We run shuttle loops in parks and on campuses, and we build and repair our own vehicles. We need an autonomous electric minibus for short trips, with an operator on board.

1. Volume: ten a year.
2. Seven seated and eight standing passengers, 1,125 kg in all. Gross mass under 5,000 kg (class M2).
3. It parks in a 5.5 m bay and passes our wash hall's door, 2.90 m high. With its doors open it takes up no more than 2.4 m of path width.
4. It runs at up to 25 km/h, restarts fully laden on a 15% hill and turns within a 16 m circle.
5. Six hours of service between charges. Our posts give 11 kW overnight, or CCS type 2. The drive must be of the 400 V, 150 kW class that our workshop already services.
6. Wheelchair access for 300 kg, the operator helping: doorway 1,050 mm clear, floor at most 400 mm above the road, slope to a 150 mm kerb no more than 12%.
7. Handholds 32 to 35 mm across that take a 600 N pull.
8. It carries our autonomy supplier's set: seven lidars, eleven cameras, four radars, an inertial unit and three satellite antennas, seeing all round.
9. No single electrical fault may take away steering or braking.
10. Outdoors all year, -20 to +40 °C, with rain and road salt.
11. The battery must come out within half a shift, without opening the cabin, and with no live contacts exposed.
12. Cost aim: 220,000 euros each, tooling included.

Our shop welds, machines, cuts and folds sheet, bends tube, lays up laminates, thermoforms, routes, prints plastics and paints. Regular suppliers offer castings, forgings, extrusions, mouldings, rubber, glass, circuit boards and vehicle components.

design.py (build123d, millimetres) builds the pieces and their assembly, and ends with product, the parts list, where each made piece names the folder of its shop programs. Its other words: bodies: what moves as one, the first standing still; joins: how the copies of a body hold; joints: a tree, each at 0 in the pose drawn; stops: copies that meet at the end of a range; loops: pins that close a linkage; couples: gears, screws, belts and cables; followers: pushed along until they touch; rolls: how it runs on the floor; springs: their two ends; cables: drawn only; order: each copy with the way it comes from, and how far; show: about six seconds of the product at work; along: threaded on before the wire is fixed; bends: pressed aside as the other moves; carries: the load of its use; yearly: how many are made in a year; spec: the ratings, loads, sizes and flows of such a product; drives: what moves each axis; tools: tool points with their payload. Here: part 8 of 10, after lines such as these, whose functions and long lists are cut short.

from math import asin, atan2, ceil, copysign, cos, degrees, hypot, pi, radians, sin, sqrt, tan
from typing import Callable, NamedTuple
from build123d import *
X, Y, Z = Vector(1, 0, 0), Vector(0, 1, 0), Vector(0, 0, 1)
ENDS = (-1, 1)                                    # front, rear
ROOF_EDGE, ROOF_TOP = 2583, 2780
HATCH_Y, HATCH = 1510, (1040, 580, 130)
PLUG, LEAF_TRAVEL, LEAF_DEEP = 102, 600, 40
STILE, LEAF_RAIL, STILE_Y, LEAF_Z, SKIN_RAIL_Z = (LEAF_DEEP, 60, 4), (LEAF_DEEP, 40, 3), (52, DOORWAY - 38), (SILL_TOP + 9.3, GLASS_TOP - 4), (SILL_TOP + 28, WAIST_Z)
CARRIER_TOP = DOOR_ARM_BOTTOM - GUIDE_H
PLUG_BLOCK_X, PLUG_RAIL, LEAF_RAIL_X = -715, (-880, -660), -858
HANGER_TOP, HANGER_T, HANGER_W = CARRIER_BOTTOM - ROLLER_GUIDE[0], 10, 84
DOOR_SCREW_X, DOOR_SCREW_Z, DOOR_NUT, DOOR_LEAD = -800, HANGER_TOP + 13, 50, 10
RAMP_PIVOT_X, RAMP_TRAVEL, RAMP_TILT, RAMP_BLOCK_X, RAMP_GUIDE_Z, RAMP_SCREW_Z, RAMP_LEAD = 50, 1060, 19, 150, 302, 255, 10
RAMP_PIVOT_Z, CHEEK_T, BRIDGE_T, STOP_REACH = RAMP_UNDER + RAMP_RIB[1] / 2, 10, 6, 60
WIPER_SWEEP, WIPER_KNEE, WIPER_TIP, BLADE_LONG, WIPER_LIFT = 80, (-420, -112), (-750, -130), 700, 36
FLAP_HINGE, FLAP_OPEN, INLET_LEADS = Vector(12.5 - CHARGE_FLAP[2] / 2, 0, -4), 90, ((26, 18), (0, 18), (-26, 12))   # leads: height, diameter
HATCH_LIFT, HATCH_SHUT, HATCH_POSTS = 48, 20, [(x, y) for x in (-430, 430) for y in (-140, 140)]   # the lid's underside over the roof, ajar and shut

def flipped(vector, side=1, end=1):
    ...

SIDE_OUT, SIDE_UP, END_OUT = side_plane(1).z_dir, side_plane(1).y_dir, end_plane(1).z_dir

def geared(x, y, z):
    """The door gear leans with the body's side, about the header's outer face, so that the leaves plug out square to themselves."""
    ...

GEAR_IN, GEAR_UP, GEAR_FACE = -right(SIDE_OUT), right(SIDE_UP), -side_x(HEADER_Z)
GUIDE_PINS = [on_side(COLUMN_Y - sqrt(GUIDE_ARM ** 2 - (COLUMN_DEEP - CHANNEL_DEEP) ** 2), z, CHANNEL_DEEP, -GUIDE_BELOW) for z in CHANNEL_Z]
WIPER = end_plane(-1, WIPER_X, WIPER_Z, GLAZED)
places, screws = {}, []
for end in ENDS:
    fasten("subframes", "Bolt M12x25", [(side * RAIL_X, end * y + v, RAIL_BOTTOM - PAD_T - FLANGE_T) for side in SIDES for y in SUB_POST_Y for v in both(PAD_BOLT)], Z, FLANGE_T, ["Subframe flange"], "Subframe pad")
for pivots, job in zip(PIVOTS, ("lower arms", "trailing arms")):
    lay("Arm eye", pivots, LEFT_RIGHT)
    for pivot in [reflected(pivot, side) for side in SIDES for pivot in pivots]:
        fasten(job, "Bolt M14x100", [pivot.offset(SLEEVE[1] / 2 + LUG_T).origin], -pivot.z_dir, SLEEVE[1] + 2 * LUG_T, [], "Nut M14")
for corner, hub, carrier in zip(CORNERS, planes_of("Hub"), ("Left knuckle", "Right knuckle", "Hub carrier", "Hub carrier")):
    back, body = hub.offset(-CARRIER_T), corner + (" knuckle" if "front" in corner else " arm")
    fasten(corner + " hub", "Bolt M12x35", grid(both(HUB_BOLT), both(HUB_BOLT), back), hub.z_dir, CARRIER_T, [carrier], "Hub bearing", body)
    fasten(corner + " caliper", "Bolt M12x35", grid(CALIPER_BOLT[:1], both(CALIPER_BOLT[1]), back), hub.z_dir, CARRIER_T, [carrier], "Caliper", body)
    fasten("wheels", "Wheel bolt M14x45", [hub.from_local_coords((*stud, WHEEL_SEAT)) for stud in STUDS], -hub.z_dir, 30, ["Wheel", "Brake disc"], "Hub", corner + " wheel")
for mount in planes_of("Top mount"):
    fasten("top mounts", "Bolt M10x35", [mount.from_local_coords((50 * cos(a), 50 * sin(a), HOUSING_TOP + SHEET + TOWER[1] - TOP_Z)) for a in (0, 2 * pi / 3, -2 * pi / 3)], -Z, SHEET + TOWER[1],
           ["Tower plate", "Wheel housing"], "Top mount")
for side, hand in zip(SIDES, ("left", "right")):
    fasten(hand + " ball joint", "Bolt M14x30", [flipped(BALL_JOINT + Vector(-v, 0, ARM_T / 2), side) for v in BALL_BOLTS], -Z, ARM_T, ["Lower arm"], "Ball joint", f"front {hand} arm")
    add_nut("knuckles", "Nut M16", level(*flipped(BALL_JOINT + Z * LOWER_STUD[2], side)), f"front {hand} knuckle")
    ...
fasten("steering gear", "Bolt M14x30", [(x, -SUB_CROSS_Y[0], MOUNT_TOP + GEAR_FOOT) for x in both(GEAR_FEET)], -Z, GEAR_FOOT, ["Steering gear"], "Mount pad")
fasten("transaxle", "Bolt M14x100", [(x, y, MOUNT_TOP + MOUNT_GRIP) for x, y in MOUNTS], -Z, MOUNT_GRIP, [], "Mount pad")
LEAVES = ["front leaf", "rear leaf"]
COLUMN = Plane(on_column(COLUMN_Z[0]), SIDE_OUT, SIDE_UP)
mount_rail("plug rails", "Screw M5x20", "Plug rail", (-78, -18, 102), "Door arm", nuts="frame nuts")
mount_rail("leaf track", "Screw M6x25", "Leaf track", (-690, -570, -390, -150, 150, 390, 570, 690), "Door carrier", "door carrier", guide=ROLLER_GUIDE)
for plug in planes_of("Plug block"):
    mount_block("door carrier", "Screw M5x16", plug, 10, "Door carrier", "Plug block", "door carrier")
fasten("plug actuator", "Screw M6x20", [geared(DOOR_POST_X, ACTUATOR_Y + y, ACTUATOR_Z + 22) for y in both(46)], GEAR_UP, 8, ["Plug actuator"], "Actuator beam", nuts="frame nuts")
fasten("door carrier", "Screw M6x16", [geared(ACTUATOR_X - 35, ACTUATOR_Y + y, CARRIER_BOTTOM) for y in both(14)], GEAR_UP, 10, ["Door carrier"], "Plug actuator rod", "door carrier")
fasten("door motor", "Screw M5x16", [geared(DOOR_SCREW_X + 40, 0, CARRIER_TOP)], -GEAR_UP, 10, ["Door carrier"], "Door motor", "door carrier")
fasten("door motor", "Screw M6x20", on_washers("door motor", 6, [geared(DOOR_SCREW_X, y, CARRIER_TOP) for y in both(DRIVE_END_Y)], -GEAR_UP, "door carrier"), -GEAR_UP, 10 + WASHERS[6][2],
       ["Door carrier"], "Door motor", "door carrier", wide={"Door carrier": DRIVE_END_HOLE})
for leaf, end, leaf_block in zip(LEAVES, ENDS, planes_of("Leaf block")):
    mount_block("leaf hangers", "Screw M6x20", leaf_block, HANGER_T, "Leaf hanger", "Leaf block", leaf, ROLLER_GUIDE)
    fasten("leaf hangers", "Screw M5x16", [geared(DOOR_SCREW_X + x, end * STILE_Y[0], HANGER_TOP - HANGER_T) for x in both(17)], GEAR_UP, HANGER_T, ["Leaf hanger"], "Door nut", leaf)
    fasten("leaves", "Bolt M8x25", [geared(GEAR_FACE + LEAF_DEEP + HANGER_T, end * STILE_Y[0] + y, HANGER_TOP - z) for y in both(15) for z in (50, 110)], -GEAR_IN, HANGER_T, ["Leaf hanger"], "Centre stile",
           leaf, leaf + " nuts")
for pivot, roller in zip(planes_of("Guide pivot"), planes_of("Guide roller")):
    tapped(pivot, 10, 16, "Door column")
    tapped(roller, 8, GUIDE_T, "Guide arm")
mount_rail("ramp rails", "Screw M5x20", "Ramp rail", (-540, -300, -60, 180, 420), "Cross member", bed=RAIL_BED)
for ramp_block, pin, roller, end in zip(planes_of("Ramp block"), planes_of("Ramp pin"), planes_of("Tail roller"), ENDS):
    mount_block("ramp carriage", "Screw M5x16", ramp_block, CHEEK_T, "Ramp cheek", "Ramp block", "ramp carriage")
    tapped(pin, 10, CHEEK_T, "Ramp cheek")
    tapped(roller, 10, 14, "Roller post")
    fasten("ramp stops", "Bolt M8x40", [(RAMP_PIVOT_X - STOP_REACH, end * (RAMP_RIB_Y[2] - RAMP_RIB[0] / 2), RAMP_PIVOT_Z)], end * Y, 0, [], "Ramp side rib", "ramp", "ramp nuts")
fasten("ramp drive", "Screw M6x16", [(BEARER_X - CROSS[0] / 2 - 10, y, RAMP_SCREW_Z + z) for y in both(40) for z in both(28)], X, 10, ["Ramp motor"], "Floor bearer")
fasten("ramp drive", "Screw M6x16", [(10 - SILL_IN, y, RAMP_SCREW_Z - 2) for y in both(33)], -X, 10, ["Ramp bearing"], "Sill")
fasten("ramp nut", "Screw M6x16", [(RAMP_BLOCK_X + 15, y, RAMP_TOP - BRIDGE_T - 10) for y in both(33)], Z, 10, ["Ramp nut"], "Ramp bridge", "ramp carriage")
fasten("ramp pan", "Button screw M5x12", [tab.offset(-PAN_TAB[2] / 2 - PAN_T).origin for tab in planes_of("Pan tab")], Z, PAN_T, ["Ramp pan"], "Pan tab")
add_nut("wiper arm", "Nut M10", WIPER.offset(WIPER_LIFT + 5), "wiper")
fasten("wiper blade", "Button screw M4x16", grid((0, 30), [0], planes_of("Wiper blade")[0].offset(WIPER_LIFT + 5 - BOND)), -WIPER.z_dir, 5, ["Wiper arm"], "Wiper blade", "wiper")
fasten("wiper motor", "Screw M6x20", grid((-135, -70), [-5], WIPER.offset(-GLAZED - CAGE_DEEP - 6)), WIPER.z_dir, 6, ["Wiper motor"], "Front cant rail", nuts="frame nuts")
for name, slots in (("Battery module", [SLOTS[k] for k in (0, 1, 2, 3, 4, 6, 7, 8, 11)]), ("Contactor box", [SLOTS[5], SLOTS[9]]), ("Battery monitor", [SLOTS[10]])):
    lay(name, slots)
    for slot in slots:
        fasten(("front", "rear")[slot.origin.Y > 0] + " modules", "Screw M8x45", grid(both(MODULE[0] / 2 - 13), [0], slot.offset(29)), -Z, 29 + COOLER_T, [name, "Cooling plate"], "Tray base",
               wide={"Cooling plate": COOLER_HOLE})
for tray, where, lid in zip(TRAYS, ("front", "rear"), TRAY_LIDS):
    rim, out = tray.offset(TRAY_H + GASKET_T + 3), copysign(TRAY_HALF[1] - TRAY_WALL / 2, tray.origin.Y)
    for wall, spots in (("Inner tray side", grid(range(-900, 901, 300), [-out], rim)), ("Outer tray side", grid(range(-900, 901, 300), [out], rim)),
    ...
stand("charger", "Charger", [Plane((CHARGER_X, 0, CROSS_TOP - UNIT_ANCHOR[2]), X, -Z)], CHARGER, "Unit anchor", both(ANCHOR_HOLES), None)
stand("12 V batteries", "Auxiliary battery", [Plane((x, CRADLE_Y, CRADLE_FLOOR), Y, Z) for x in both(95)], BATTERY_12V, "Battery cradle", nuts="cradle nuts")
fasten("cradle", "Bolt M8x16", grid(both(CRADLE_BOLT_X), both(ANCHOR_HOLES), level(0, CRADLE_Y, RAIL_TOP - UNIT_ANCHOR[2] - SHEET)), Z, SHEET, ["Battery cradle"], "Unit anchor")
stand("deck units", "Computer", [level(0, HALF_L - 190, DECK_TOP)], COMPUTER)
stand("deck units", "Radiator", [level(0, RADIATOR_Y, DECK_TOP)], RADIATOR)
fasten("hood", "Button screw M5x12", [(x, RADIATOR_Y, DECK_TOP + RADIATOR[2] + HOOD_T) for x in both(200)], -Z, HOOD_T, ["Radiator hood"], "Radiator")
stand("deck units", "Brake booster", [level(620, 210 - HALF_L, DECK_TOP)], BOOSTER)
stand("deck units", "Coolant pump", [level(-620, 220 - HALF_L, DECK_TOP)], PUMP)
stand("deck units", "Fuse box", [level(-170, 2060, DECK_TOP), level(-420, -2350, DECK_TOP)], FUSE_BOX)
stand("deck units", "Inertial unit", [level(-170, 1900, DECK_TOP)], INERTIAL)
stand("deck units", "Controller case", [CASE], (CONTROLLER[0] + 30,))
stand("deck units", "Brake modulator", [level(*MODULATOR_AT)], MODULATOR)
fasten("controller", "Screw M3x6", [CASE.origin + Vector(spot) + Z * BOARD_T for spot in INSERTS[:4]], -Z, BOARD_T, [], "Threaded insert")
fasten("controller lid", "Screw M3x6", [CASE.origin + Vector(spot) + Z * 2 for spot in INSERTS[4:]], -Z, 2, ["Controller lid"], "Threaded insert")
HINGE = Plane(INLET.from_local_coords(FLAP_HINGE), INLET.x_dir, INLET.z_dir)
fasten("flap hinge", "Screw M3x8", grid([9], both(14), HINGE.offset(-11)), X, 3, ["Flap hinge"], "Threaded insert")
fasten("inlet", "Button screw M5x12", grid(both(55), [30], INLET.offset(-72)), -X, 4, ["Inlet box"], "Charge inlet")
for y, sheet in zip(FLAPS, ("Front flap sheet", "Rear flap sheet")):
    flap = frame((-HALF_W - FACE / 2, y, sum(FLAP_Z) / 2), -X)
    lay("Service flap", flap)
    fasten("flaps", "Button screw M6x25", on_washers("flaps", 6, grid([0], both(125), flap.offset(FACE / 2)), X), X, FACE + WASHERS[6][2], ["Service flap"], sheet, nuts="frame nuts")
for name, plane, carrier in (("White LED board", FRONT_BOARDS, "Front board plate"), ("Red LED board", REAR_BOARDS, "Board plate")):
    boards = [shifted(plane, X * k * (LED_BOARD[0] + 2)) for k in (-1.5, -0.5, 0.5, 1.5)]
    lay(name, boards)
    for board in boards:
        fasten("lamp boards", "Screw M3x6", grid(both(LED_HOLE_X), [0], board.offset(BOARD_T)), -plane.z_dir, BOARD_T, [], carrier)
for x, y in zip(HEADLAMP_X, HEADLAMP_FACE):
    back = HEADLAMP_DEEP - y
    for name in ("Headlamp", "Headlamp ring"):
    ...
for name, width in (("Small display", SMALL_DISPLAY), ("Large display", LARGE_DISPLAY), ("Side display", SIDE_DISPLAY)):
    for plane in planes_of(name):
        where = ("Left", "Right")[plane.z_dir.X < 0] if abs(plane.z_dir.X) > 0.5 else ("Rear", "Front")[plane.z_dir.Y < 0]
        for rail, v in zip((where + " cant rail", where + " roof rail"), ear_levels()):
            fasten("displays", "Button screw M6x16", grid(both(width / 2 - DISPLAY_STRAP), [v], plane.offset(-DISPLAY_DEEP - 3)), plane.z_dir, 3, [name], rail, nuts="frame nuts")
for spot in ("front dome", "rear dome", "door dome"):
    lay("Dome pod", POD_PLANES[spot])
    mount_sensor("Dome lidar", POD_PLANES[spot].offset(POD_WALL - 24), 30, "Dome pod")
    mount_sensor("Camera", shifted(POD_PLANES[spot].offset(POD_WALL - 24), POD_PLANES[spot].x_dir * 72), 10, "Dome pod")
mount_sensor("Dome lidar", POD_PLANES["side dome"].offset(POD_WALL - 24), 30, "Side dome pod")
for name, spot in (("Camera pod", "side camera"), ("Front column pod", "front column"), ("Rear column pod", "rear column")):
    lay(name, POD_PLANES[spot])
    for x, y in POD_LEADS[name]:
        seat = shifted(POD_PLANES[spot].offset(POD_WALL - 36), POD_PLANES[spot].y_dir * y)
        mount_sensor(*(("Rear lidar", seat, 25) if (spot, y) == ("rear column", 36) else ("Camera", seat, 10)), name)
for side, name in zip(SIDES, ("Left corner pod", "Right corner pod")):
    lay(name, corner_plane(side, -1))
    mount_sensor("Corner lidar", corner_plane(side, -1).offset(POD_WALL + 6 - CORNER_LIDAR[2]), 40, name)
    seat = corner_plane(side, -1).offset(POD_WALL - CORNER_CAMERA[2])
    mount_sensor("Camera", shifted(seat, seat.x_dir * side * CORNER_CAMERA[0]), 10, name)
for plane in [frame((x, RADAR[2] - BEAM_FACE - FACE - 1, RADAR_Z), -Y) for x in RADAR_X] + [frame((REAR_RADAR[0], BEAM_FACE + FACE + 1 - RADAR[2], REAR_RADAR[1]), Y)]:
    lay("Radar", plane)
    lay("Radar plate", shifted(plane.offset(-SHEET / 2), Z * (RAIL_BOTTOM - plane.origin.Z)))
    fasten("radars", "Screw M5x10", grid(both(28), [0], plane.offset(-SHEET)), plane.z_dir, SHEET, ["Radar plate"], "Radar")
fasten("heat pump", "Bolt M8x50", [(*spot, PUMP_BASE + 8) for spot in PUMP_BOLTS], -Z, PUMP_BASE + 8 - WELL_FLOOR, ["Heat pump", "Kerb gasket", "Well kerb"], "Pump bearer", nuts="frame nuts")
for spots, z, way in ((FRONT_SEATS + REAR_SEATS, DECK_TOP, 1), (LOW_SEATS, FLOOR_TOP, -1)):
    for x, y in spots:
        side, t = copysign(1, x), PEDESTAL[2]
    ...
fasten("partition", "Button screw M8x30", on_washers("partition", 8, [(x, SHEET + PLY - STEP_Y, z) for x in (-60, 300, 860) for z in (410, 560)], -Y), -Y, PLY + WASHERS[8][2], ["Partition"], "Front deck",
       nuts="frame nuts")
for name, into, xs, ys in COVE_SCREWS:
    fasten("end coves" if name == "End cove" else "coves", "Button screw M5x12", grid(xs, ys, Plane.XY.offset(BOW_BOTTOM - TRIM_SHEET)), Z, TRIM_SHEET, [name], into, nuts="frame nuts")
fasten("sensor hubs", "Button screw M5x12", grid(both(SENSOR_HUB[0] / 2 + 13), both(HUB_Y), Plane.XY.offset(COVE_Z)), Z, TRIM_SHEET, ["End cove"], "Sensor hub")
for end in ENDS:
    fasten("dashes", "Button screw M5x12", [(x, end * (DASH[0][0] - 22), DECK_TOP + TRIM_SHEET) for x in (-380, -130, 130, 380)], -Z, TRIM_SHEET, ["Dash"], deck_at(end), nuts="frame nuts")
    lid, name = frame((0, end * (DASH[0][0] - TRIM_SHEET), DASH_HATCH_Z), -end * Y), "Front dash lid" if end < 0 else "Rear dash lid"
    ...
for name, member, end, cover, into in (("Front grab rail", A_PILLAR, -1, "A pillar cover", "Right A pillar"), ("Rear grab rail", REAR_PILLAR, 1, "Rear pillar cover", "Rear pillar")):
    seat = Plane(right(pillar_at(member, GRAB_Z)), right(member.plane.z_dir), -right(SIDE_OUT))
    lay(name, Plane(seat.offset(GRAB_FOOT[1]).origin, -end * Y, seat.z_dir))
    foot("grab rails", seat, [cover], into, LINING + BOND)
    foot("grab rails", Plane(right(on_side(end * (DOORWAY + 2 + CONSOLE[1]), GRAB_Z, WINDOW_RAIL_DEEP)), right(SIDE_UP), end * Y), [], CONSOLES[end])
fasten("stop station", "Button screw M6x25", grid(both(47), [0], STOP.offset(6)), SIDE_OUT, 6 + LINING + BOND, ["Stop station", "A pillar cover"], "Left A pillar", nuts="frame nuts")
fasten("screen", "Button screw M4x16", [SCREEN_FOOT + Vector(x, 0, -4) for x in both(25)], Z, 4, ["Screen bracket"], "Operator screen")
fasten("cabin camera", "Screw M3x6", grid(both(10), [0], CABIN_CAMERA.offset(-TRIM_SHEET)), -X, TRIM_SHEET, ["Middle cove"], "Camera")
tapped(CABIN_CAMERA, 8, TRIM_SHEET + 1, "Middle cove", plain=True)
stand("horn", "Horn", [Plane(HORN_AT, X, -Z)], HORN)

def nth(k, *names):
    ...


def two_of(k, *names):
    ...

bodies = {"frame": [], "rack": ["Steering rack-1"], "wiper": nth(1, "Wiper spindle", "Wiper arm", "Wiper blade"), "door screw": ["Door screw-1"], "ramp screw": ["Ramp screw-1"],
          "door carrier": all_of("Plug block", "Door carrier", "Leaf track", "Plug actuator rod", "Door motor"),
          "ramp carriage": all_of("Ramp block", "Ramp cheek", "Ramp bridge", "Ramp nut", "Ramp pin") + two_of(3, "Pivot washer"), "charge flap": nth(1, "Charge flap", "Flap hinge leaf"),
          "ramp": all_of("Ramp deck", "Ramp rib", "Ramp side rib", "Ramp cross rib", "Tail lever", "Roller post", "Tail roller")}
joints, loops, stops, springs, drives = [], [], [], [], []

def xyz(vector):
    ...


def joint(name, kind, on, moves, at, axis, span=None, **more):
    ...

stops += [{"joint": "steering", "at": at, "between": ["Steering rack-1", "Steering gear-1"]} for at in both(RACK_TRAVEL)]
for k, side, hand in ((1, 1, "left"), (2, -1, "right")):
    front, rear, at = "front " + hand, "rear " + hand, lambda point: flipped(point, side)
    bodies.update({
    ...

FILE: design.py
joint("door plug", "slide", "frame", "door carrier", geared(PLUG_BLOCK_X, 0, CARRIER_TOP), -GEAR_IN, (0, PLUG))
joint("door screw", "hinge", "door carrier", "door screw", geared(DOOR_SCREW_X, 0, DOOR_SCREW_Z), Y)
stops += [{"joint": "door plug", "at": at, "between": ["Plug actuator rod-1", "Plug actuator-1"]} for at in (0, PLUG)]
for k, end, leaf in zip((1, 2), ENDS, LEAVES):
    hand = leaf.split()[0]
    bodies[leaf] = (nth(k, "Centre stile", "Outer stile", "Leaf block", "Door nut", "Leaf hanger", "Centre seal", "Edge seal", "Foot seal", "Leaf lining", "Middle leaf rail", "Lead bush")
                    + nth(k, "Kick rail", "Leaf bead")
                    + [f"Leaf rail-{k + i}" for i in (0, 2, 4)] + nth(1, hand.title() + " door skin", hand.title() + " door pane") + two_of(k, "Door button", "Guide channel"))
    bodies[hand + " door column"] = nth(k, "Door column") + two_of(k, "Guide arm", "Guide roller", "Guide pivot", "Pivot washer")
    joint(leaf, "slide", "door carrier", leaf, geared(LEAF_RAIL_X, end * STILE_Y[0], HANGER_TOP), end * Y, (0, LEAF_TRAVEL), after={"door plug": PLUG})
    joint(hand + " door column", "hinge", "frame", hand + " door column", flipped(COLUMN.origin, -1, end), GEAR_UP)
    loops += [{"between": [leaf, hand + " door column"], "at": xyz(flipped(pin + SIDE_UP * 15, -1, end)), "axis": xyz(GEAR_UP), "type": "slot", "along": xyz(Y)} for pin in GUIDE_PINS]
    stops += [{"joint": leaf, "at": at, "between": [f"Door nut-{k}", "Door motor-1"]} for at in (0, LEAF_TRAVEL)]
joint("ramp slide", "slide", "frame", "ramp carriage", (RAMP_BLOCK_X, 0, RAMP_GUIDE_Z), -X, (0, RAMP_TRAVEL), after={"door plug": PLUG, "front leaf": LEAF_TRAVEL})
joint("ramp tilt", "hinge", "ramp carriage", "ramp", (RAMP_PIVOT_X, 0, RAMP_PIVOT_Z), -Y, (0, RAMP_TILT))
joint("ramp screw", "hinge", "frame", "ramp screw", (0, 0, RAMP_SCREW_Z), X)
joint("wiper", "hinge", "frame", "wiper", WIPER.origin, WIPER.z_dir, (0, WIPER_SWEEP))
joint("charge flap", "hinge", "frame", "charge flap", HINGE.origin, -Z, (0, FLAP_OPEN), holds_by=["Flap hinge-1", "Flap hinge leaf-1"])
stops += [{"joint": "charge flap", "at": at, "between": ["Charge flap-1", other]} for at, other in ((0, "Flap magnet-1"), (FLAP_OPEN, "Flap hinge-1"))]
for k, end, hatch in zip((1, 2), ENDS, ("front hatch", "rear hatch")):
    bodies[hatch] = nth(k, "Hatch lid", "Hatch handle")
    joint(hatch, "slide", "frame", hatch, (0, end * HATCH_Y, ROOF_TOP), -Z, (0, HATCH_LIFT - HATCH_SHUT), holds_by=nth(k, "Hatch frame", "Hatch lid"))
    stops += [{"joint": hatch, "at": at, "between": nth(k, "Hatch lid", "Hatch frame")} for at in (0, HATCH_LIFT - HATCH_SHUT)]
stops += [{"joint": "ramp slide", "at": at, "between": ["Ramp nut-1", other]} for at, other in ((0, "Ramp motor-1"), (RAMP_TRAVEL, "Ramp bearing-1"))]
stops += [{"joint": "ramp tilt", "at": at, "between": ["Bolt M8x40-1", "Ramp cheek-1"]} for at in (0, RAMP_TILT)]
followers = [{"joint": "ramp tilt", "between": ["Tail roller-1", "Cam track-1"], "toward": 1}]
couples = [{"follows": "door screw", "drive": "front leaf", "ratio": 360 / DOOR_LEAD, "between": ["Door screw-1", "Door nut-1"], "unit": True},
           {"follows": "rear leaf", "drive": "door screw", "ratio": DOOR_LEAD / 360, "between": ["Door nut-2", "Door screw-1"], "unit": True},
           {"follows": "ramp screw", "drive": "ramp slide", "ratio": 360 / RAMP_LEAD, "between": ["Ramp screw-1", "Ramp nut-1"], "unit": True}]
drives += [{"joint": "steering", "by": ["Steering gear-1", "Steering rack-1"], "rated": 12000, "peak": 16000, "speed": 55},
           {"joint": "door plug", "by": ["Plug actuator-1", "Plug actuator rod-1"], "rated": 300, "peak": 600, "speed": 70, "brake": True},
           {"joint": "front leaf", "by": ["Door motor-1", "Door screw-1"], "rated": 150, "peak": 300, "speed": 200},
           {"joint": "ramp slide", "by": ["Ramp motor-1", "Ramp screw-1"], "rated": 450, "peak": 900, "speed": 120, "brake": True},
           {"joint": "wiper", "by": ["Wiper motor-1", "Wiper spindle-1"], "rated": 15, "peak": 40, "speed": 150}]
for screw in screws:
    if screw.body not in ("", "frame"):
        bodies[screw.body].append(screw.copy)

# ---- Joins: each copy, and what it is joined to
JOINED = {
    "glue": {  # beads of polyurethane under the skin and the glass; lamps, buttons, seals and linings have tape of their own
        "Spacer strip-1": ["Bumper-1", "Fascia-1"],
        "Spacer strip-2": ["Bumper-1", "Fascia-1"],
        "Lamp diffuser-1": ["Fascia-1"],
        "Grille-1": ["Fascia-1"],
        "Repeater-2": ["Right front wing-1"],
        "Repeater-1": ["Left front wing-1"],
        "Tail bezel-1": ["Right rear wing-1", "Left rear wing-1", "Tail panel-1", "Tail corner-1"],
        "Tail lens-1": ["Right rear wing-1", "Left rear wing-1", "Tail panel-1", "Tail corner-1"],
        "Side badge-1": ["Left side panel-1"],
        "Tail line-1": ["Tail panel-1", "Tail corner-1"],
        "Rear indicator-2": ["Tail panel-1"],
        "Spacer strip-3": ["Tail panel-1", "Plate recess-1"],
        "Rear indicator-1": ["Tail corner-1"],
        "Number plate-1": ["Plate recess-1"],
        "Dome pod-1": ["Front band-1"],
        "Front column pod-1": ["Front band-1"],
        "Left corner pod-1": ["Front band-1", "Left front band corner-1"],
        "Right corner pod-1": ["Front band-1", "Right front band corner-1"],
        "Dome pod-2": ["Rear band-1"],
        "Rear column pod-1": ["Rear band-1"],
        "Antenna-3": ["Ribbed roof-1"],
        "Air duct-1": ["Well roof-1", "Middle ceiling-1"],
        "Air duct-2": ["Well roof-1", "Middle ceiling-1"],
        "Antenna-1": ["Well roof-1"],
        "Antenna-2": ["Well roof-1"],
        "Dome pod-3": ["Door band-1"],
        "Door button-1": ["Front door pane-1"],
        "Door button-2": ["Front door pane-1"],
        "Door button-3": ["Rear door pane-1"],
        "Door button-4": ["Rear door pane-1"],
        "Camera pod-1": ["Left front band-1"],
        "Side dome pod-1": ["Left end band-1"],
        "Hatch frame-1": ["Roof cap-1"],
        "Hatch frame-2": ["Roof cap-2"],
        "Plate holder-1": ["Front valance-1"],
        "Left wall panel-1": ["Left waist rail-1"],
        "Right wall panel-1": ["Right waist rail-1"],
        "Inlet box-1": ["Right waist rail-2"],
        "Right wall panel-2": ["Right waist rail-2"],
        "Front console-1": ["Door pillar-1", "Right front window rail-1"],
        "Rear console-1": ["Door pillar-2", "Right rear window rail-1"],
        "Left window panel-1": ["Left A pillar-1", "Rear pillar-1", "Slanted pillar-1", "Left front window rail-1", "Left rear window rail-1"],
        "A pillar cover-1": ["Left A pillar-1"],
        "Right window panel-1": ["Right A pillar-1", "Right front window rail-1"],
        "A pillar cover-2": ["Right A pillar-1"],
        "Rear pillar cover-1": ["Rear pillar-1"],
        "Right window panel-2": ["Rear pillar-2", "Right rear window rail-1"],
        "Rear pillar cover-2": ["Rear pillar-2"],
        "Slanted pillar cover-1": ["Slanted pillar-1"],
        "Header seal-1": ["Door header-1"],
        "Middle ceiling-1": ["Roof bow-1", "Roof bow-2", "Ceiling batten-1", "Ceiling batten-2", "Ceiling batten-3", "Ceiling batten-4"],
        "End ceiling-1": ["Pole bow-1", "End bow-1"],
        "End ceiling-2": ["Pole bow-2", "End bow-2"],
        "Centre seal-1": ["Centre stile-1"],
        "Leaf lining-1": ["Centre stile-1", "Outer stile-1", "Middle leaf rail-1"],
        "Centre seal-2": ["Centre stile-2"],
        "Leaf lining-2": ["Centre stile-2", "Outer stile-2", "Middle leaf rail-2"],
        "Edge seal-1": ["Outer stile-1"],
        "Edge seal-2": ["Outer stile-2"],
        "Foot seal-1": ["Leaf rail-3"],
        "Foot seal-2": ["Leaf rail-4"],
        "Door button-5": ["Front console-1"],
        "Door light-1": ["Front console-1"],
        "Door button-6": ["Rear console-1"],
        "Door light-2": ["Rear console-1"],
        "Front floor-1": ["Floor pan-1"],
        "Rear floor-1": ["Floor pan-1"],
        "Flap magnet-1": ["Inlet box-1"],
        "Flap hinge leaf-1": ["Charge flap-1"],
        "Lamp mask-1": ["Lamp diffuser-1"],
        "Light line-1": ["Middle ceiling-1"],
        "Light line-2": ["Middle ceiling-1"],
        "Glazing bead-1": ["Left corner rail-1", "Right corner rail-1", "Screen hoop-1", "Door pillar-1", "Door pillar-2", "Left A pillar-1", "Right A pillar-1", "Rear pillar-1",
            "Rear pillar-2", "Slanted pillar-1", "Left front window rail-1", "Left rear window rail-1", "Right front window rail-1", "Right rear window rail-1", "Left cant rail-1",
            "Right cant rail-1", "Right cant rail-2", "Door header-1", "Front cant rail-1", "Rear cant rail-1", "Band post-1", "Band post-2", "Band post-3", "Band post-4", "Band post-5",
            "Band post-6", "Band post-7", "Band post-8", "Left roof rail-1", "Right roof rail-1", "Front roof rail-1", "Rear roof rail-1", "Screen rail-1", "Left rail leg-1",
            "Right rail leg-1", "Screen post-1", "Step plate-1", "Corner bow-1", "Corner bow-2", "Corner bow-3", "Corner bow-4", "Front band-1", "Rear band-1", "Left front band corner-1",
            "Left rear band corner-1", "Right front band corner-1", "Right rear band corner-1", "Right front band-1", "Door band-1", "Right rear band-1", "Right front pane-1",
            "Right rear pane-1", "Left front band-1", "Left rear band-1", "Left end band-1", "Left front pane-1", "Left rear pane-1", "Windscreen-1", "Left rear screen-1",
            "Right rear screen-1"],
        "Skin bead-1": ["Sill-1", "Sill-2", "End beam-1", "End beam-2", "Left waist rail-1", "Right waist rail-1", "Right waist rail-2", "Lamp upright-1", "Lamp upright-2", "Cowl rail-1",
            "Cowl rail-2", "Subframe rail-1", "Subframe rail-2", "Subframe rail-3", "Subframe rail-4", "Left side sheet-1", "Front flap sheet-1", "Rear flap sheet-1", "Belt angle-1",
            "Cowl-1", "Fascia-1", "Right front wing-1", "Left front wing-1", "Right rear wing-1", "Left rear wing-1", "Left side panel-1", "Tail panel-1", "Tail corner-1", "Plate recess-1",
            "Belt strip-1", "Sill cover-1", "Sill cover-2", "Front valance-1", "Rear valance-1"],
        "Roof bead-1": ["Left roof rail-1", "Right roof rail-1", "Front roof rail-1", "Rear roof rail-1", "Roof bearer-1", "Roof bearer-2", "Roof cross tube-1", "Roof cross tube-2",
            "Roof cross tube-3", "Roof cross tube-4", "Roof cross tube-5", "Roof cross tube-6", "Roof cross tube-7", "Roof cross tube-8", "Roof cross tube-9", "Roof cross tube-10",
            "Hatch trimmer-1", "Hatch trimmer-2", "Hatch trimmer-3", "Hatch trimmer-4", "Ribbed roof-1", "Well roof-1", "Roof cap-1", "Roof cap-2"],
        "Leaf bead-1": ["Front door skin-1", "Front door pane-1", "Centre stile-1", "Outer stile-1", "Leaf rail-1", "Leaf rail-3", "Leaf rail-5", "Middle leaf rail-1"],
        "Leaf bead-2": ["Rear door skin-1", "Rear door pane-1", "Centre stile-2", "Outer stile-2", "Leaf rail-2", "Leaf rail-4", "Leaf rail-6", "Middle leaf rail-2"],
        "Middle floor-1": ["Floor pan-1"],
        "Threshold seal-1": ["Floor pan-1", "Threshold bar-1"],
        "Wall return-1": ["Door pillar-1"],
        "Wall return-2": ["Door pillar-2"],
        "Well kerb-1": ["Well roof-1"],
        "Rail bed-1": ["Cross member-1"],
        "Rail bed-2": ["Cross member-2"],
        "Cable entry-1": ["Controller case-1"],
        "Cable entry-2": ["Controller case-1"],
        "Lamp seal-1": ["Front board plate-1"],
        "Fascia backing-1": ["Fascia-1"],
        "Fascia backing-2": ["Fascia-1"],
        "Front indicator-1": ["Fascia-1"],
        "Front indicator-2": ["Fascia-1"],
        "Stop lamp-1": ["Tail panel-1"],
        "Stop lamp-2": ["Tail corner-1"],
        "Tail light strip-1": ["Board plate-1"],
        "Reversing lamp-1": ["Plate recess-1"],
        "Position lamp-1": ["Right rear wing-1"],
        "Position lamp-2": ["Left rear wing-1"],
    },
    "weld": {  # MAG on steel, TIG on aluminium
        "Sill-1": ["Cross member-1", "Cross member-2", "Bulkhead member-1", "Bulkhead member-2", "Side post-1", "Side post-3", "Side post-5", "Side post-6"],
        "Sill-2": ["Cross member-1", "Cross member-2", "Bulkhead member-1", "Bulkhead member-2", "Side post-2", "Side post-4", "Side post-7", "Side post-8", "Door pillar-1", "Door pillar-2"],
        "Cross member-1": ["Floor bearer-1", "Floor pan-1"],
        "Cam track-1": ["Cross member-1"],
        "Cross member-2": ["Floor bearer-1", "Floor pan-1"],
        "Cam track-2": ["Cross member-2"],
        "Bulkhead member-1": ["Riser-1", "Riser-2", "Floor pan-1"],
        "Bulkhead member-2": ["Riser-3", "Riser-4", "Floor pan-1"],
        "Trailing lug-2": ["Bulkhead member-2"],
        "Trailing lug-1": ["Bulkhead member-2"],
        "Trailing lug-3": ["Bulkhead member-2"],
        "Trailing lug-4": ["Bulkhead member-2"],
        "Trailing lug-6": ["Bulkhead member-2"],
        "Trailing lug-5": ["Bulkhead member-2"],
        "Trailing lug-7": ["Bulkhead member-2"],
        "Trailing lug-8": ["Bulkhead member-2"],
        "Floor bearer-1": ["Floor pan-1"],
        "Riser-1": ["Main rail-1", "Front deck-1"],
        "Riser-2": ["Main rail-2", "Front deck-1"],
        "Riser-3": ["Main rail-3", "Rear deck-1"],
        "Riser-4": ["Main rail-4", "Rear deck-1"],
        "Main rail-1": ["End beam-1", "Front deck-1", "Wheel housing-1", "Housing wall-1", "Subframe pad-1", "Subframe pad-2"],
        "Main rail-2": ["End beam-1", "Front deck-1", "Wheel housing-2", "Housing wall-2", "Subframe pad-3", "Subframe pad-4"],
        "Main rail-3": ["End beam-2", "Rear deck-1", "Wheel housing-3", "Housing wall-3", "Subframe pad-5", "Subframe pad-6"],
        "Main rail-4": ["End beam-2", "Rear deck-1", "Wheel housing-4", "Housing wall-4", "Subframe pad-7", "Subframe pad-8"],
        "End beam-1": ["Front deck-1", "Radar plate-1", "Radar plate-2", "Radar plate-3"],
        "End beam-2": ["Rear deck-1", "Radar plate-4"],
        "Side post-1": ["Left waist rail-1", "Left side sheet-1"],
        "Side post-2": ["Right waist rail-1", "Front flap sheet-1"],
        "Side post-3": ["Left waist rail-1", "Left side sheet-1"],
        "Side post-4": ["Right waist rail-2", "Rear flap sheet-1"],
        "Side post-5": ["Left waist rail-1", "Left side sheet-1"],
        "Side post-6": ["Left waist rail-1", "Left side sheet-1"],
        "Side post-7": ["Right waist rail-1", "Front flap sheet-1"],
        "Side post-8": ["Right waist rail-2", "Rear flap sheet-1"],
        "Left waist rail-1": ["Waist tie-1", "Waist tie-3", "Left A pillar-1", "Rear pillar-1", "Slanted pillar-1", "Wheel housing-1", "Wheel housing-3", "Housing cheek-1", "Housing cheek-3",
            "Belt angle-1"],
        "Right waist rail-1": ["Waist tie-2", "Door pillar-1", "Right A pillar-1", "Wheel housing-2", "Housing cheek-2"],
        "Right waist rail-2": ["Waist tie-4", "Door pillar-2", "Rear pillar-2", "Wheel housing-4", "Housing cheek-4"],
        "Lamp upright-1": ["Cowl rail-1", "Front board plate-1", "Front deck-1"],
        "Lamp upright-2": ["Cowl rail-1", "Front board plate-1", "Front deck-1"],
        "Lamp upright-3": ["Cowl rail-2", "Rear deck-1"],
        "Lamp upright-4": ["Cowl rail-2", "Rear deck-1"],
        "Cowl rail-1": ["Waist tie-1", "Waist tie-2"],
        "Cowl rail-2": ["Waist tie-3", "Waist tie-4", "Board plate-1"],
        "Door pillar-1": ["Right front window rail-1", "Right cant rail-1", "Door header-1", "Right roof rail-1"],
        "Column bracket-1": ["Door pillar-1"],
        "Column bracket-2": ["Door pillar-1"],
        "Door pillar-2": ["Right rear window rail-1", "Right cant rail-2", "Door header-1", "Right roof rail-1"],
        "Column bracket-3": ["Door pillar-2"],
        "Column bracket-4": ["Door pillar-2"],
        "Left A pillar-1": ["Left front window rail-1", "Left cant rail-1"],
        "Right A pillar-1": ["Right front window rail-1", "Right cant rail-1"],
        "Rear pillar-1": ["Left rear window rail-1", "Left cant rail-1"],
        "Rear pillar-2": ["Right rear window rail-1", "Right cant rail-2"],
        "Slanted pillar-1": ["Left front window rail-1", "Left rear window rail-1", "Left cant rail-1"],
        "Left cant rail-1": ["Cant tie-1", "Cant tie-3", "Band post-1", "Band post-3", "Band post-5", "Band post-6", "Band post-7"],
        "Right cant rail-1": ["Cant tie-2", "Band post-2"],
        "Right cant rail-2": ["Cant tie-4", "Band post-4", "Band post-8"],
        "Door header-1": ["Door arm-1", "Door arm-2"],
        "Front cant rail-1": ["Cant tie-1", "Cant tie-2"],
        "Rear cant rail-1": ["Cant tie-3", "Cant tie-4"],
        "Band post-1": ["Left roof rail-1"],
        "Band post-2": ["Right roof rail-1"],
        "Band post-3": ["Left roof rail-1"],
        "Band post-4": ["Right roof rail-1"],
        "Band post-5": ["Left roof rail-1"],
        "Band post-6": ["Left roof rail-1"],
        "Band post-7": ["Left roof rail-1"],
        "Band post-8": ["Right roof rail-1"],
        "Left roof rail-1": ["Roof tie-1", "Roof tie-3", "Roof bow-1", "Roof bow-2", "Pole bow-1", "Pole bow-2", "End bow-1", "End bow-2"],
        "Right roof rail-1": ["Roof tie-2", "Roof tie-4", "Roof bow-1", "Roof bow-2", "Pole bow-1", "Pole bow-2", "End bow-1", "End bow-2"],
        "Front roof rail-1": ["Roof tie-1", "Roof tie-2"],
        "Rear roof rail-1": ["Roof tie-3", "Roof tie-4"],
        "Roof bow-1": ["Roof post-1", "Roof post-2", "Door arm post-1"],
        "Roof bow-2": ["Roof post-3", "Roof post-4", "Pump bearer-1", "Pump bearer-2", "Door arm post-2"],
        "Pole bow-1": ["Roof post-5", "Roof post-6"],
        "Pole bow-2": ["Roof post-7", "Roof post-8", "Pump bearer-1", "Pump bearer-2"],
        "Roof post-1": ["Roof bearer-1"],
        "Roof post-2": ["Roof bearer-2"],
        "Roof post-3": ["Roof bearer-1"],
        "Roof post-4": ["Roof bearer-2"],
        "Roof post-5": ["Roof bearer-1"],
        "Roof post-6": ["Roof bearer-2"],
        "Roof post-7": ["Roof bearer-1"],
        "Roof post-8": ["Roof bearer-2"],
        "Subframe rail-1": ["Subframe cross tube-1", "Subframe cross tube-3", "Subframe post-1", "Subframe post-5"],
        "Pivot lug-1": ["Subframe rail-1"],
        "Pivot lug-2": ["Subframe rail-1"],
        "Pivot lug-3": ["Subframe rail-1"],
        "Pivot lug-4": ["Subframe rail-1"],
        "Subframe rail-2": ["Subframe cross tube-1", "Subframe cross tube-3", "Subframe post-2", "Subframe post-6"],
        "Pivot lug-5": ["Subframe rail-2"],
        "Pivot lug-6": ["Subframe rail-2"],
        "Pivot lug-7": ["Subframe rail-2"],
        "Pivot lug-8": ["Subframe rail-2"],
        "Subframe rail-3": ["Subframe cross tube-2", "Subframe cross tube-4", "Subframe post-3", "Subframe post-7"],
        "Subframe rail-4": ["Subframe cross tube-2", "Subframe cross tube-4", "Subframe post-4", "Subframe post-8"],
        "Subframe cross tube-1": ["Mount pad-1", "Mount pad-2"],

        "Subframe cross tube-2": ["Mount pad-3"],
        "Subframe cross tube-4": ["Mount pad-4", "Mount pad-5"],
        "Subframe post-1": ["Subframe flange-1"],
        "Subframe post-2": ["Subframe flange-3"],
        "Subframe post-3": ["Subframe flange-5"],
        "Subframe post-4": ["Subframe flange-7"],
        "Subframe post-5": ["Subframe flange-2"],
        "Subframe post-6": ["Subframe flange-4"],
        "Subframe post-7": ["Subframe flange-6"],
        "Subframe post-8": ["Subframe flange-8"],
        "Door arm-1": ["Door arm post-1"],
        "Door arm-2": ["Door arm post-2"],
        "Door arm post-1": ["Actuator beam-1"],
        "Door arm post-2": ["Actuator beam-1"],
        "Centre stile-1": ["Leaf rail-1", "Leaf rail-3", "Leaf rail-5", "Middle leaf rail-1", "Guide channel-1", "Guide channel-2"],
        "Centre stile-2": ["Leaf rail-2", "Leaf rail-4", "Leaf rail-6", "Middle leaf rail-2", "Guide channel-3", "Guide channel-4"],
        "Outer stile-1": ["Leaf rail-1", "Leaf rail-3", "Leaf rail-5", "Middle leaf rail-1", "Guide channel-1", "Guide channel-2"],
        "Outer stile-2": ["Leaf rail-2", "Leaf rail-4", "Leaf rail-6", "Middle leaf rail-2", "Guide channel-3", "Guide channel-4"],
        "Ramp rib-1": ["Ramp cross rib-1", "Ramp cross rib-3", "Ramp cross rib-5", "Ramp cross rib-7", "Ramp deck-1"],
        "Ramp rib-2": ["Ramp cross rib-1", "Ramp cross rib-2", "Ramp cross rib-3", "Ramp cross rib-4", "Ramp deck-1"],
        "Ramp rib-3": ["Ramp cross rib-5", "Ramp cross rib-6", "Ramp cross rib-7", "Ramp cross rib-8", "Ramp deck-1"],
        "Ramp side rib-1": ["Ramp cross rib-2", "Ramp cross rib-4", "Ramp deck-1", "Tail lever-1"],
        "Ramp side rib-2": ["Ramp cross rib-6", "Ramp cross rib-8", "Ramp deck-1", "Tail lever-2"],
        "Ramp cross rib-1": ["Ramp deck-1"],
        "Ramp cross rib-2": ["Ramp deck-1"],
        "Ramp cross rib-3": ["Ramp deck-1"],
        "Ramp cross rib-4": ["Ramp deck-1"],
        "Ramp cross rib-5": ["Ramp deck-1"],
        "Ramp cross rib-6": ["Ramp deck-1"],
        "Ramp cross rib-7": ["Ramp deck-1"],
        "Ramp cross rib-8": ["Ramp deck-1"],
        "Floor pan-1": ["Front deck-1", "Rear deck-1"],
        "Unit anchor-1": ["Floor pan-1"],
        "Unit anchor-2": ["Floor pan-1"],
        "Seat anchor-6": ["Floor pan-1"],
        "Seat anchor-7": ["Floor pan-1"],
        "Front deck-1": ["Wheel housing-1", "Wheel housing-2", "Housing wall-1", "Housing wall-2", "Lamp bracket-1", "Lamp bracket-2", "Lamp bracket-3", "Lamp bracket-4"],
        "Unit anchor-3": ["Front deck-1"],
        "Unit anchor-4": ["Front deck-1"],
        "Seat anchor-1": ["Front deck-1"],
        "Seat anchor-2": ["Front deck-1"],
        "Rear deck-1": ["Wheel housing-3", "Wheel housing-4", "Housing wall-3", "Housing wall-4"],
        "Seat anchor-3": ["Rear deck-1"],
        "Seat anchor-4": ["Rear deck-1"],
        "Seat anchor-5": ["Rear deck-1"],
        "Wheel housing-1": ["Housing wall-1", "Housing cheek-1", "Tower plate-1"],
        "Wheel housing-2": ["Housing wall-2", "Housing cheek-2", "Tower plate-2"],
        "Wheel housing-3": ["Housing wall-3", "Housing cheek-3", "Tower plate-3"],
        "Wheel housing-4": ["Housing wall-4", "Housing cheek-4", "Tower plate-4"],
        "Arm eye-1": ["Lower arm-1"],
        "Arm eye-2": ["Lower arm-1"],
        "Arm eye-3": ["Lower arm-2"],
        "Arm eye-4": ["Lower arm-2"],
        "Arm eye-5": ["Trailing blade-1"],
        "Arm eye-6": ["Trailing blade-2"],
        "Arm eye-7": ["Trailing blade-3"],
        "Arm eye-8": ["Trailing blade-4"],
        "Trailing blade-1": ["Trailing tube-1"],
        "Trailing blade-2": ["Trailing tube-1"],
        "Trailing blade-3": ["Trailing tube-2"],
        "Trailing blade-4": ["Trailing tube-2"],
        "Trailing tube-1": ["Hub carrier-1"],
        "Trailing tube-2": ["Hub carrier-2"],
        "Door column-1": ["Guide arm-1", "Guide arm-2"],
        "Door column-2": ["Guide arm-3", "Guide arm-4"],
        "Ramp cheek-1": ["Ramp bridge-1"],
        "Ramp cheek-2": ["Ramp bridge-1"],
        "Tail lever-1": ["Roller post-1"],
        "Tail lever-2": ["Roller post-2"],
        "Tray base-1": ["Inner tray side-1", "Outer tray side-1", "Tray end-1", "Tray end-2"],
        "Tray base-2": ["Inner tray side-2", "Outer tray side-2", "Tray end-3", "Tray end-4"],
        "Inner tray side-1": ["Tray end-1", "Tray end-2"],
        "Inner tray side-2": ["Tray end-3", "Tray end-4"],
        "Outer tray side-1": ["Tray end-1", "Tray end-2"],
        "Outer tray side-2": ["Tray end-3", "Tray end-4"],
        "Dash-1": ["Screen bracket-1"],
        "Pole-1": ["Rail foot-1", "Rail foot-2"],
        "Pole-2": ["Rail foot-5", "Rail foot-6"],
        "Rail foot-3": ["Door rail-1"],
        "Rail foot-4": ["Door rail-1"],
        "Rail foot-7": ["Door rail-2"],
        "Rail foot-8": ["Door rail-2"],
        "Rail foot-9": ["Front grab rail-1"],
        "Rail foot-10": ["Front grab rail-1"],
        "Rail foot-11": ["Rear grab rail-1"],
        "Rail foot-12": ["Rear grab rail-1"],
        "Roof cross tube-1": ["Roof bearer-1", "Roof bearer-2"],
        "Roof cross tube-2": ["Roof bearer-1", "Roof bearer-2"],
        "Roof cross tube-3": ["Roof bearer-1", "Roof bearer-2"],
        "Roof cross tube-4": ["Roof bearer-1", "Roof bearer-2"],
        "Roof cross tube-5": ["Roof bearer-1", "Roof bearer-2"],
        "Roof cross tube-6": ["Roof bearer-1", "Roof bearer-2"],
        "Roof cross tube-7": ["Roof bearer-1", "Roof bearer-2"],
        "Roof cross tube-8": ["Roof bearer-1", "Roof bearer-2"],
        "Roof cross tube-9": ["Roof bearer-1", "Roof bearer-2"],
        "Roof cross tube-10": ["Roof bearer-1", "Roof bearer-2"],
        "Hatch trimmer-1": ["Roof cross tube-1", "Roof cross tube-2"],
        "Hatch trimmer-2": ["Roof cross tube-1", "Roof cross tube-2"],
        "Hatch trimmer-3": ["Roof cross tube-9", "Roof cross tube-10"],
        "Hatch trimmer-4": ["Roof cross tube-9", "Roof cross tube-10"],
        "Ceiling batten-1": ["Left roof rail-1", "Right roof rail-1"],
        "Ceiling batten-2": ["Left roof rail-1", "Right roof rail-1"],
        "Ceiling batten-3": ["Left roof rail-1", "Right roof rail-1"],
        "Ceiling batten-4": ["Left roof rail-1", "Right roof rail-1"],
        "Screen rail-1": ["Left corner rail-1", "Right corner rail-1"],
        "Left rail leg-1": ["Left corner rail-1", "Left A pillar-1"],
        "Right rail leg-1": ["Right corner rail-1", "Right A pillar-1"],
        "Front screen prop-1": ["Screen rail-1", "Cowl rail-1"],
        "Rear screen prop-1": ["Screen hoop-1", "Cowl rail-2"],
        "Rear screen prop-2": ["Screen hoop-1", "Cowl rail-2"],
        "Screen post-1": ["Screen hoop-1", "Rear cant rail-1"],
        "Screen hoop-1": ["Rear pillar-1", "Rear pillar-2"],
        "Step plate-1": ["Front cant rail-1"],
        "Corner bow-1": ["Cant tie-1"],
        "Corner bow-2": ["Cant tie-2"],
        "Corner bow-3": ["Cant tie-3"],
        "Corner bow-4": ["Cant tie-4"],
        "Inner wing-1": ["Wheel housing-1", "Front deck-1"],
        "Inner wing-2": ["Wheel housing-2", "Front deck-1"],
        "Inner wing-3": ["Wheel housing-3", "Rear deck-1"],
        "Inner wing-4": ["Wheel housing-4", "Rear deck-1"],
        "Arch end-1": ["Front deck-1", "Inner wing-1"],
        "Arch end-2": ["Front deck-1", "Inner wing-2"],
        "Arch end-3": ["Rear deck-1", "Inner wing-3"],
        "Arch end-4": ["Rear deck-1", "Inner wing-4"],
        "Threshold bar-1": ["Floor pan-1"],
        "Front board plate-1": ["Front deck-1"],
        "Pan tab-1": ["Cross member-1"],
        "Pan tab-2": ["Cross member-1"],
        "Pan tab-3": ["Cross member-1"],
        "Pan tab-4": ["Cross member-1"],
        "Pan tab-5": ["Sill-2"],
        "Pan tab-6": ["Floor bearer-1"],
        "Pan tab-7": ["Cross member-2"],
        "Pan tab-8": ["Cross member-2"],
        "Pan tab-9": ["Cross member-2"],
        "Pan tab-10": ["Cross member-2"],
        "Pan tab-11": ["Sill-2"],
        "Pan tab-12": ["Floor bearer-1"],
        "Kick rail-1": ["Centre stile-1", "Outer stile-1"],
        "Kick rail-2": ["Centre stile-2", "Outer stile-2"],
        "Arm eye-9": ["Trailing blade-2"],
        "Arm eye-10": ["Trailing blade-4"],
    },
    "press": {  # the inserts are set with heat; bushes, grommets, sockets and covers snap into their holes, and plugs latch in their sockets
        "Cable bush-1": ["Floor bearer-1"],
        "Cable bush-2": ["Right waist rail-2"],
        "Cable bush-3": ["Right waist rail-2"],
        "Cable bush-4": ["Right waist rail-2"],
        "Pillar grommet-1": ["Rear pillar-1"],
        "Pillar grommet-2": ["Rear pillar-1"],
        "Pillar grommet-3": ["Rear pillar-1"],
        "Pillar grommet-4": ["Rear pillar-1"],
        "Pillar grommet-5": ["Rear pillar-2"],
        "Pillar grommet-6": ["Rear pillar-2"],
        "Pillar grommet-7": ["Rear pillar-2"],
        "Pillar grommet-8": ["Rear pillar-2"],
        "Lead bush-1": ["Middle leaf rail-1"],
        "Lead bush-2": ["Middle leaf rail-2"],
        "Deck grommet-1": ["Front deck-1"],
        "Deck grommet-2": ["Front deck-1"],
        "Deck grommet-5": ["Front deck-1"],
        "Deck grommet-6": ["Front deck-1"],
        "Deck grommet-3": ["Rear deck-1"],
        "Deck grommet-4": ["Rear deck-1"],
        "Pivot bush-1": ["Arm eye-1"],
        "Pivot bush-2": ["Arm eye-2"],
        "Pivot bush-3": ["Arm eye-3"],
        "Pivot bush-4": ["Arm eye-4"],
        "Damper bearing-3": ["Arm eye-5"],
        "Damper bearing-4": ["Arm eye-6"],
        "Damper bearing-5": ["Arm eye-7"],
        "Damper bearing-6": ["Arm eye-8"],
        "Deck grommet-7": ["Dash-1"],
        "Deck grommet-8": ["Dash-1"],
        "Deck grommet-9": ["Dash-2"],
        "Deck grommet-10": ["Dash-2"],
        "Threaded insert-1": ["Controller case-1"],
        "Threaded insert-2": ["Controller case-1"],
        "Threaded insert-3": ["Controller case-1"],
        "Threaded insert-4": ["Controller case-1"],
        "Threaded insert-5": ["Controller case-1"],
        "Threaded insert-6": ["Controller case-1"],
        "Threaded insert-7": ["Inlet box-1"],
        "Threaded insert-8": ["Inlet box-1"],
        "Damper bearing-1": ["Arm eye-9"],
        "Damper bearing-2": ["Arm eye-10"],
        "Cable bush-5": ["Left waist rail-1"],
        "Cable bush-6": ["Left waist rail-1"],
        "Cable bush-7": ["Right waist rail-2"],
        "Blanking plug-1": ["Right waist rail-1"],
        "Blanking plug-2": ["Right waist rail-1"],
        "Blanking plug-3": ["Right waist rail-1"],
        "Blanking plug-4": ["Right waist rail-1"],
        "Port cap-1": ["Inner tray side-1"],
        "Port cap-2": ["Outer tray side-1"],
        "Port cap-3": ["Outer tray side-1"],
        "Port cap-4": ["Outer tray side-1"],
        "Port cap-5": ["Outer tray side-1"],
        "Port cap-6": ["Outer tray side-1"],
        "Burst vent-1": ["Outer tray side-1"],
        "Burst vent-2": ["Outer tray side-2"],
        "Floor cover-1": ["Front floor-1"],
        "Floor cover-2": ["Rear floor-1"],
        "Power socket-1": ["Inner tray side-1"],
        "Power socket-2": ["Inner tray side-1"],
        "Power socket-3": ["Inner tray side-2"],
        "Power socket-4": ["Inner tray side-2"],
        "Power socket-5": ["Inner tray side-2"],
        "Power socket-6": ["Outer tray side-2"],
        "Power socket-7": ["Outer tray side-2"],
        "Power socket-8": ["Outer tray side-2"],
        "Power socket-9": ["Outer tray side-2"],
        "Signal socket-1": ["Inner tray side-1"],
        "Signal socket-2": ["Inner tray side-2"],
        "Signal socket-3": ["Outer tray side-2"],
        "Coolant socket-1": ["Inner tray side-1"],
        "Coolant socket-2": ["Outer tray side-1"],
        "Coolant socket-3": ["Inner tray side-2"],
        "Coolant socket-4": ["Outer tray side-2"],
        "Power plug-1": ["Power socket-1"],
        "Power plug-2": ["Power socket-2"],
        "Power plug-3": ["Power socket-3"],
        "Power plug-4": ["Power socket-4"],
        "Power plug-5": ["Power socket-5"],
        "Power plug-6": ["Power socket-6"],
        "Power plug-7": ["Power socket-7"],
        "Power plug-8": ["Power socket-8"],
        "Power plug-9": ["Power socket-9"],
        "Signal plug-1": ["Signal socket-1"],
        "Signal plug-2": ["Signal socket-2"],
        "Signal plug-3": ["Signal socket-3"],
        "Coolant plug-1": ["Coolant socket-1"],
        "Coolant plug-2": ["Coolant socket-2"],
        "Coolant plug-3": ["Coolant socket-3"],
        "Coolant plug-4": ["Coolant socket-4"],
    },
    "crimp": {  # rivet nuts, set with the pulling tool
        "Door arm-1": ["Rivet nut M5-1", "Rivet nut M5-2", "Rivet nut M5-3"],
        "Door arm-2": ["Rivet nut M5-4", "Rivet nut M5-5", "Rivet nut M5-6"],
        "Actuator beam-1": ["Rivet nut M6-1", "Rivet nut M6-2"],
        "Centre stile-1": ["Rivet nut M8-1", "Rivet nut M8-2", "Rivet nut M8-3", "Rivet nut M8-4"],
        "Centre stile-2": ["Rivet nut M8-5", "Rivet nut M8-6", "Rivet nut M8-7", "Rivet nut M8-8"],
        "Ramp side rib-1": ["Rivet nut M8-9"],
        "Ramp side rib-2": ["Rivet nut M8-10"],
        "Front cant rail-1": ["Rivet nut M6-3", "Rivet nut M6-4", "Rivet nut M6-9", "Rivet nut M6-10", "Rivet nut M6-17", "Rivet nut M6-18"],
        "Cross member-1": ["Rivet nut M10-1", "Rivet nut M10-2", "Rivet nut M10-3", "Rivet nut M10-4"],
        "Bulkhead member-1": ["Rivet nut M10-5", "Rivet nut M10-6", "Rivet nut M10-7", "Rivet nut M10-8"],
        "Cross member-2": ["Rivet nut M10-9", "Rivet nut M10-10", "Rivet nut M10-11", "Rivet nut M10-12"],
        "Bulkhead member-2": ["Rivet nut M10-13", "Rivet nut M10-14", "Rivet nut M10-15", "Rivet nut M10-16"],
        "Battery cradle-1": ["Rivet nut M8-11", "Rivet nut M8-12", "Rivet nut M8-13", "Rivet nut M8-14"],
        "Rear deck-1": ["Rivet nut M8-15", "Rivet nut M8-16", "Rivet nut M8-23", "Rivet nut M8-24", "Rivet nut M8-27", "Rivet nut M8-28", "Rivet nut M8-29", "Rivet nut M8-30",
            "Rivet nut M5-37", "Rivet nut M5-38", "Rivet nut M5-39", "Rivet nut M5-40", "Rivet nut M6-45", "Rivet nut M6-46"],
        "Front deck-1": ["Rivet nut M8-17", "Rivet nut M8-18", "Rivet nut M8-19", "Rivet nut M8-20", "Rivet nut M8-21", "Rivet nut M8-22", "Rivet nut M8-25", "Rivet nut M8-26",
            "Rivet nut M8-31", "Rivet nut M8-32", "Rivet nut M8-37", "Rivet nut M8-38", "Rivet nut M8-39", "Rivet nut M8-40", "Rivet nut M8-41", "Rivet nut M8-42", "Rivet nut M5-27",
            "Rivet nut M5-28", "Rivet nut M5-29", "Rivet nut M5-30", "Rivet nut M6-37", "Rivet nut M6-38", "Rivet nut M8-43", "Rivet nut M8-44"],
        "Front flap sheet-1": ["Rivet nut M6-5", "Rivet nut M6-6"],
        "Rear flap sheet-1": ["Rivet nut M6-7", "Rivet nut M6-8"],
        "Front roof rail-1": ["Rivet nut M6-11", "Rivet nut M6-12", "Rivet nut M6-19", "Rivet nut M6-20"],
        "Rear cant rail-1": ["Rivet nut M6-13", "Rivet nut M6-14", "Rivet nut M6-21", "Rivet nut M6-22"],
        "Rear roof rail-1": ["Rivet nut M6-15", "Rivet nut M6-16", "Rivet nut M6-23", "Rivet nut M6-24"],
        "Right cant rail-2": ["Rivet nut M6-25", "Rivet nut M6-26"],
        "Right roof rail-1": ["Rivet nut M6-27", "Rivet nut M6-28", "Rivet nut M6-35", "Rivet nut M6-36"],
        "Left cant rail-1": ["Rivet nut M6-29", "Rivet nut M6-30"],
        "Left roof rail-1": ["Rivet nut M6-31", "Rivet nut M6-32"],
        "Right cant rail-1": ["Rivet nut M6-33", "Rivet nut M6-34"],
        "Pump bearer-2": ["Rivet nut M8-33", "Rivet nut M8-34"],
        "Pump bearer-1": ["Rivet nut M8-35", "Rivet nut M8-36"],
        "Pole bow-1": ["Rivet nut M5-7", "Rivet nut M5-9", "Rivet nut M6-39", "Rivet nut M6-40"],
        "Pole bow-2": ["Rivet nut M5-8", "Rivet nut M5-10", "Rivet nut M6-47", "Rivet nut M6-48"],
        "End bow-1": ["Rivet nut M5-11", "Rivet nut M5-13", "Rivet nut M5-21", "Rivet nut M5-23", "Rivet nut M5-25"],
        "End bow-2": ["Rivet nut M5-12", "Rivet nut M5-14", "Rivet nut M5-22", "Rivet nut M5-24", "Rivet nut M5-26"],
        "Roof bow-1": ["Rivet nut M5-15", "Rivet nut M5-18"],
        "Roof bow-2": ["Rivet nut M5-16", "Rivet nut M5-19"],
        "Ceiling batten-3": ["Rivet nut M5-17", "Rivet nut M5-20"],
        "Dash-1": ["Rivet nut M5-31", "Rivet nut M5-32", "Rivet nut M5-33", "Rivet nut M5-34", "Rivet nut M5-35", "Rivet nut M5-36"],
        "Front console-1": ["Rivet nut M4-1", "Rivet nut M4-2", "Rivet nut M4-3", "Rivet nut M4-4", "Rivet nut M6-41", "Rivet nut M6-42", "Rivet nut M6-43", "Rivet nut M6-44",
            "Rivet nut M6-55", "Rivet nut M6-56"],
        "Dash-2": ["Rivet nut M5-41", "Rivet nut M5-42", "Rivet nut M5-43", "Rivet nut M5-44", "Rivet nut M5-45", "Rivet nut M5-46"],
        "Rear console-1": ["Rivet nut M4-5", "Rivet nut M4-6", "Rivet nut M4-7", "Rivet nut M4-8", "Rivet nut M6-49", "Rivet nut M6-50", "Rivet nut M6-51", "Rivet nut M6-52",
            "Rivet nut M6-59", "Rivet nut M6-60"],
        "Right A pillar-1": ["Rivet nut M6-53", "Rivet nut M6-54"],
        "Rear pillar-2": ["Rivet nut M6-57", "Rivet nut M6-58"],
        "Left A pillar-1": ["Rivet nut M6-61", "Rivet nut M6-62"],
    },
}
joins = [[a, b, how] for how, pairs in JOINED.items() for a, others in pairs.items() for b in others]


# ---- Order of assembly
def listed(item):
    return [item] if isinstance(item, str) else item


def first(item):
    return {"put": listed(item)}


def put(way, travel, *items):
    return [{"put": listed(item), "from": list(way), "travel": travel} for item in items]


def led_in(item, *moves):
    return {"put": listed(item), "path": [list(move) for move in moves]}


def laid(*items):
    """Adhesive and resin, which are gunned or cast where they lie."""
    return [{"put": [item], "in_place": "poured"} for item in items]


def screwed(job, ways={}):
    """Each screw goes in along its axis; ways: how it gets there in a tight place."""
    return [led_in(screw.copy, xyz(screw.seat.z_dir * ((screw.length or 25) + 3)), *ways.get(screw.copy, ())) for screw in screws if screw.job == job]


def group(name, *steps):
    return {"group": name, "steps": list(steps)}


order = [
    # The frame is welded and painted
    first("Sill-1"),
    *put((-1, 0, 0), 20, "Cross member-1"),
    *put((0, 0, 1), 160, "Cross member-2"),
    *put((0, 0, -1), 110, "Cam track-1", "Cam track-2"),
    *put((0, 0, 1), 160, "Floor bearer-1"),
    *put((0, -1, 0), 110, "Bulkhead member-1"),
    *put((0, 1, 0), 110, "Bulkhead member-2"),
    *put((-1, 0, 0), 20, "Sill-2"),
    *put((0, 0, -1), 30, "Pan tab-1", "Pan tab-2", "Pan tab-3", "Pan tab-4", "Pan tab-5", "Pan tab-6", "Pan tab-7", "Pan tab-8", "Pan tab-9", "Pan tab-10", "Pan tab-11", "Pan tab-12"),
    *put((0, 1, 0), 60, "Trailing lug-2"),
    *put((0, 1, 0), 90, "Trailing lug-1", "Trailing lug-3", "Trailing lug-4", "Trailing lug-6", "Trailing lug-5", "Trailing lug-7", "Trailing lug-8"),
    *put((0, 0, 1), 20, "Riser-1"),
    *put((0, -1, 0), 110, "Riser-2"),
    *put((0, 1, 0), 140, "Riser-3", "Riser-4"),
    *put((0, 0, 1), 190, "Floor pan-1", "Threshold bar-1"),
    *put((0, 0, 1), 20, "Main rail-1"),
    *put((0, 0, 1), 110, "Main rail-2", "Main rail-3", "Main rail-4"),
    *put((0, 0, -1), 350, "Subframe pad-1"),
    *put((0, -1, 0), 270, "Subframe pad-2"),
    *put((0, 0, -1), 350, "Subframe pad-3"),
    *put((0, -1, 0), 270, "Subframe pad-4"),
    *put((0, 0, -1), 350, "Subframe pad-5"),
    *put((0, 1, 0), 270, "Subframe pad-6"),
    *put((0, 0, -1), 350, "Subframe pad-7"),
    *put((0, 1, 0), 270, "Subframe pad-8"),
    *put((0, -1, 0), 20, "End beam-1"),
    *put((0, 1, 0), 20, "End beam-2"),
    *put((0, -1, 0), 50, "Radar plate-1", "Radar plate-2", "Radar plate-3"),
    *put((0, 1, 0), 50, "Radar plate-4"),
    *put((0, 0, 1), 580, "Front deck-1", "Rear deck-1"),
    *put((0, 0, 1), 20, "Lamp upright-1"),
    *put((0, 0, 1), 300, "Lamp upright-2", "Lamp upright-3", "Lamp upright-4", "Front board plate-1"),
    *put((0, 0, -1), 450, "Seat anchor-1", "Seat anchor-2", "Seat anchor-3", "Seat anchor-4", "Seat anchor-5"),
    *put((0, 0, -1), 170, "Seat anchor-6", "Seat anchor-7", "Unit anchor-1", "Unit anchor-2"),
    *put((0, 0, -1), 450, "Unit anchor-3", "Unit anchor-4"),
    *put((0, -1, 0), 120, "Lamp bracket-1", "Lamp bracket-2"),
    *put((0, -1, 0), 150, "Lamp bracket-3", "Lamp bracket-4"),
    *put((0, 0, 1), 390, "Housing wall-1"),
    *put((0, 0, 1), 490, "Housing wall-2", "Housing wall-3", "Housing wall-4"),
    *put((0, 0, 1), 680, "Wheel housing-1", "Wheel housing-2", "Wheel housing-3", "Wheel housing-4"),
    *put((0, 0, 1), 20, "Tower plate-1"),
    *put((0, 0, 1), 30, "Tower plate-2", "Tower plate-3", "Tower plate-4"),
    *put((1, 0, 0), 100, "Housing cheek-1"),
    *put((-1, 0, 0), 100, "Housing cheek-2"),
    *put((1, 0, 0), 100, "Housing cheek-3"),
    *put((-1, 0, 0), 100, "Housing cheek-4"),
    *put((1, 0, 0), 100, "Inner wing-1"),
    *put((-1, 0, 0), 100, "Inner wing-2"),
    *put((1, 0, 0), 100, "Inner wing-3"),
    *put((-1, 0, 0), 100, "Inner wing-4"),
    *put((0, 0, 1), 420, "Arch end-1", "Arch end-2", "Arch end-3", "Arch end-4"),
    *put((1, 0, 0), 60, "Side post-1"),
    *put((-1, 0, 0), 60, "Side post-2"),
    *put((1, 0, 0), 60, "Side post-3"),
    *put((-1, 0, 0), 60, "Side post-4"),
    *put((1, 0, 0), 60, "Side post-5", "Side post-6"),
    *put((-1, 0, 0), 60, "Side post-7", "Side post-8"),
    *put((-1, 0, 0), 140, "Door pillar-1", "Door pillar-2"),
    *put((1, 0, 0), 2000, "Column bracket-1"),
    *put((0, -1, 0), 1830, "Column bracket-2"),
    *put((1, 0, 0), 2000, "Column bracket-3"),
    *put((0, 1, 0), 1830, "Column bracket-4"),
    *put((1, 0, 0), 100, "Left waist rail-1"),
    *put((-1, 0, 0), 100, "Right waist rail-1", "Right waist rail-2"),
    *put((1, 0, 0), 20, "Left side sheet-1"),
    *put((-1, 0, 0), 20, "Front flap sheet-1", "Rear flap sheet-1"),
    *put((0, -1, 0), 40, "Cowl rail-1"),
    *put((0, 1, 0), 50, "Cowl rail-2"),
    *put((0, -1, 0), 400, "Waist tie-1", "Waist tie-2"),
    *put((0, 1, 0), 400, "Waist tie-3", "Waist tie-4"),
    *put((0, 0, 1), 1690, "Board plate-1"),
    *put((1, 0, 0), 130, "Left A pillar-1"),
    *put((-1, 0, 0), 130, "Right A pillar-1"),
    *put((1, 0, 0), 130, "Rear pillar-1"),
    *put((-1, 0, 0), 130, "Rear pillar-2"),
    *put((1, 0, 0), 130, "Slanted pillar-1"),
    *put((0.9995, 0, 0.0305), 100, "Left front window rail-1"),
    *put((1, 0, 0), 100, "Left rear window rail-1"),
    *put((-0.9995, 0, 0.0305), 100, "Right front window rail-1"),
    *put((-1, 0, 0), 100, "Right rear window rail-1"),
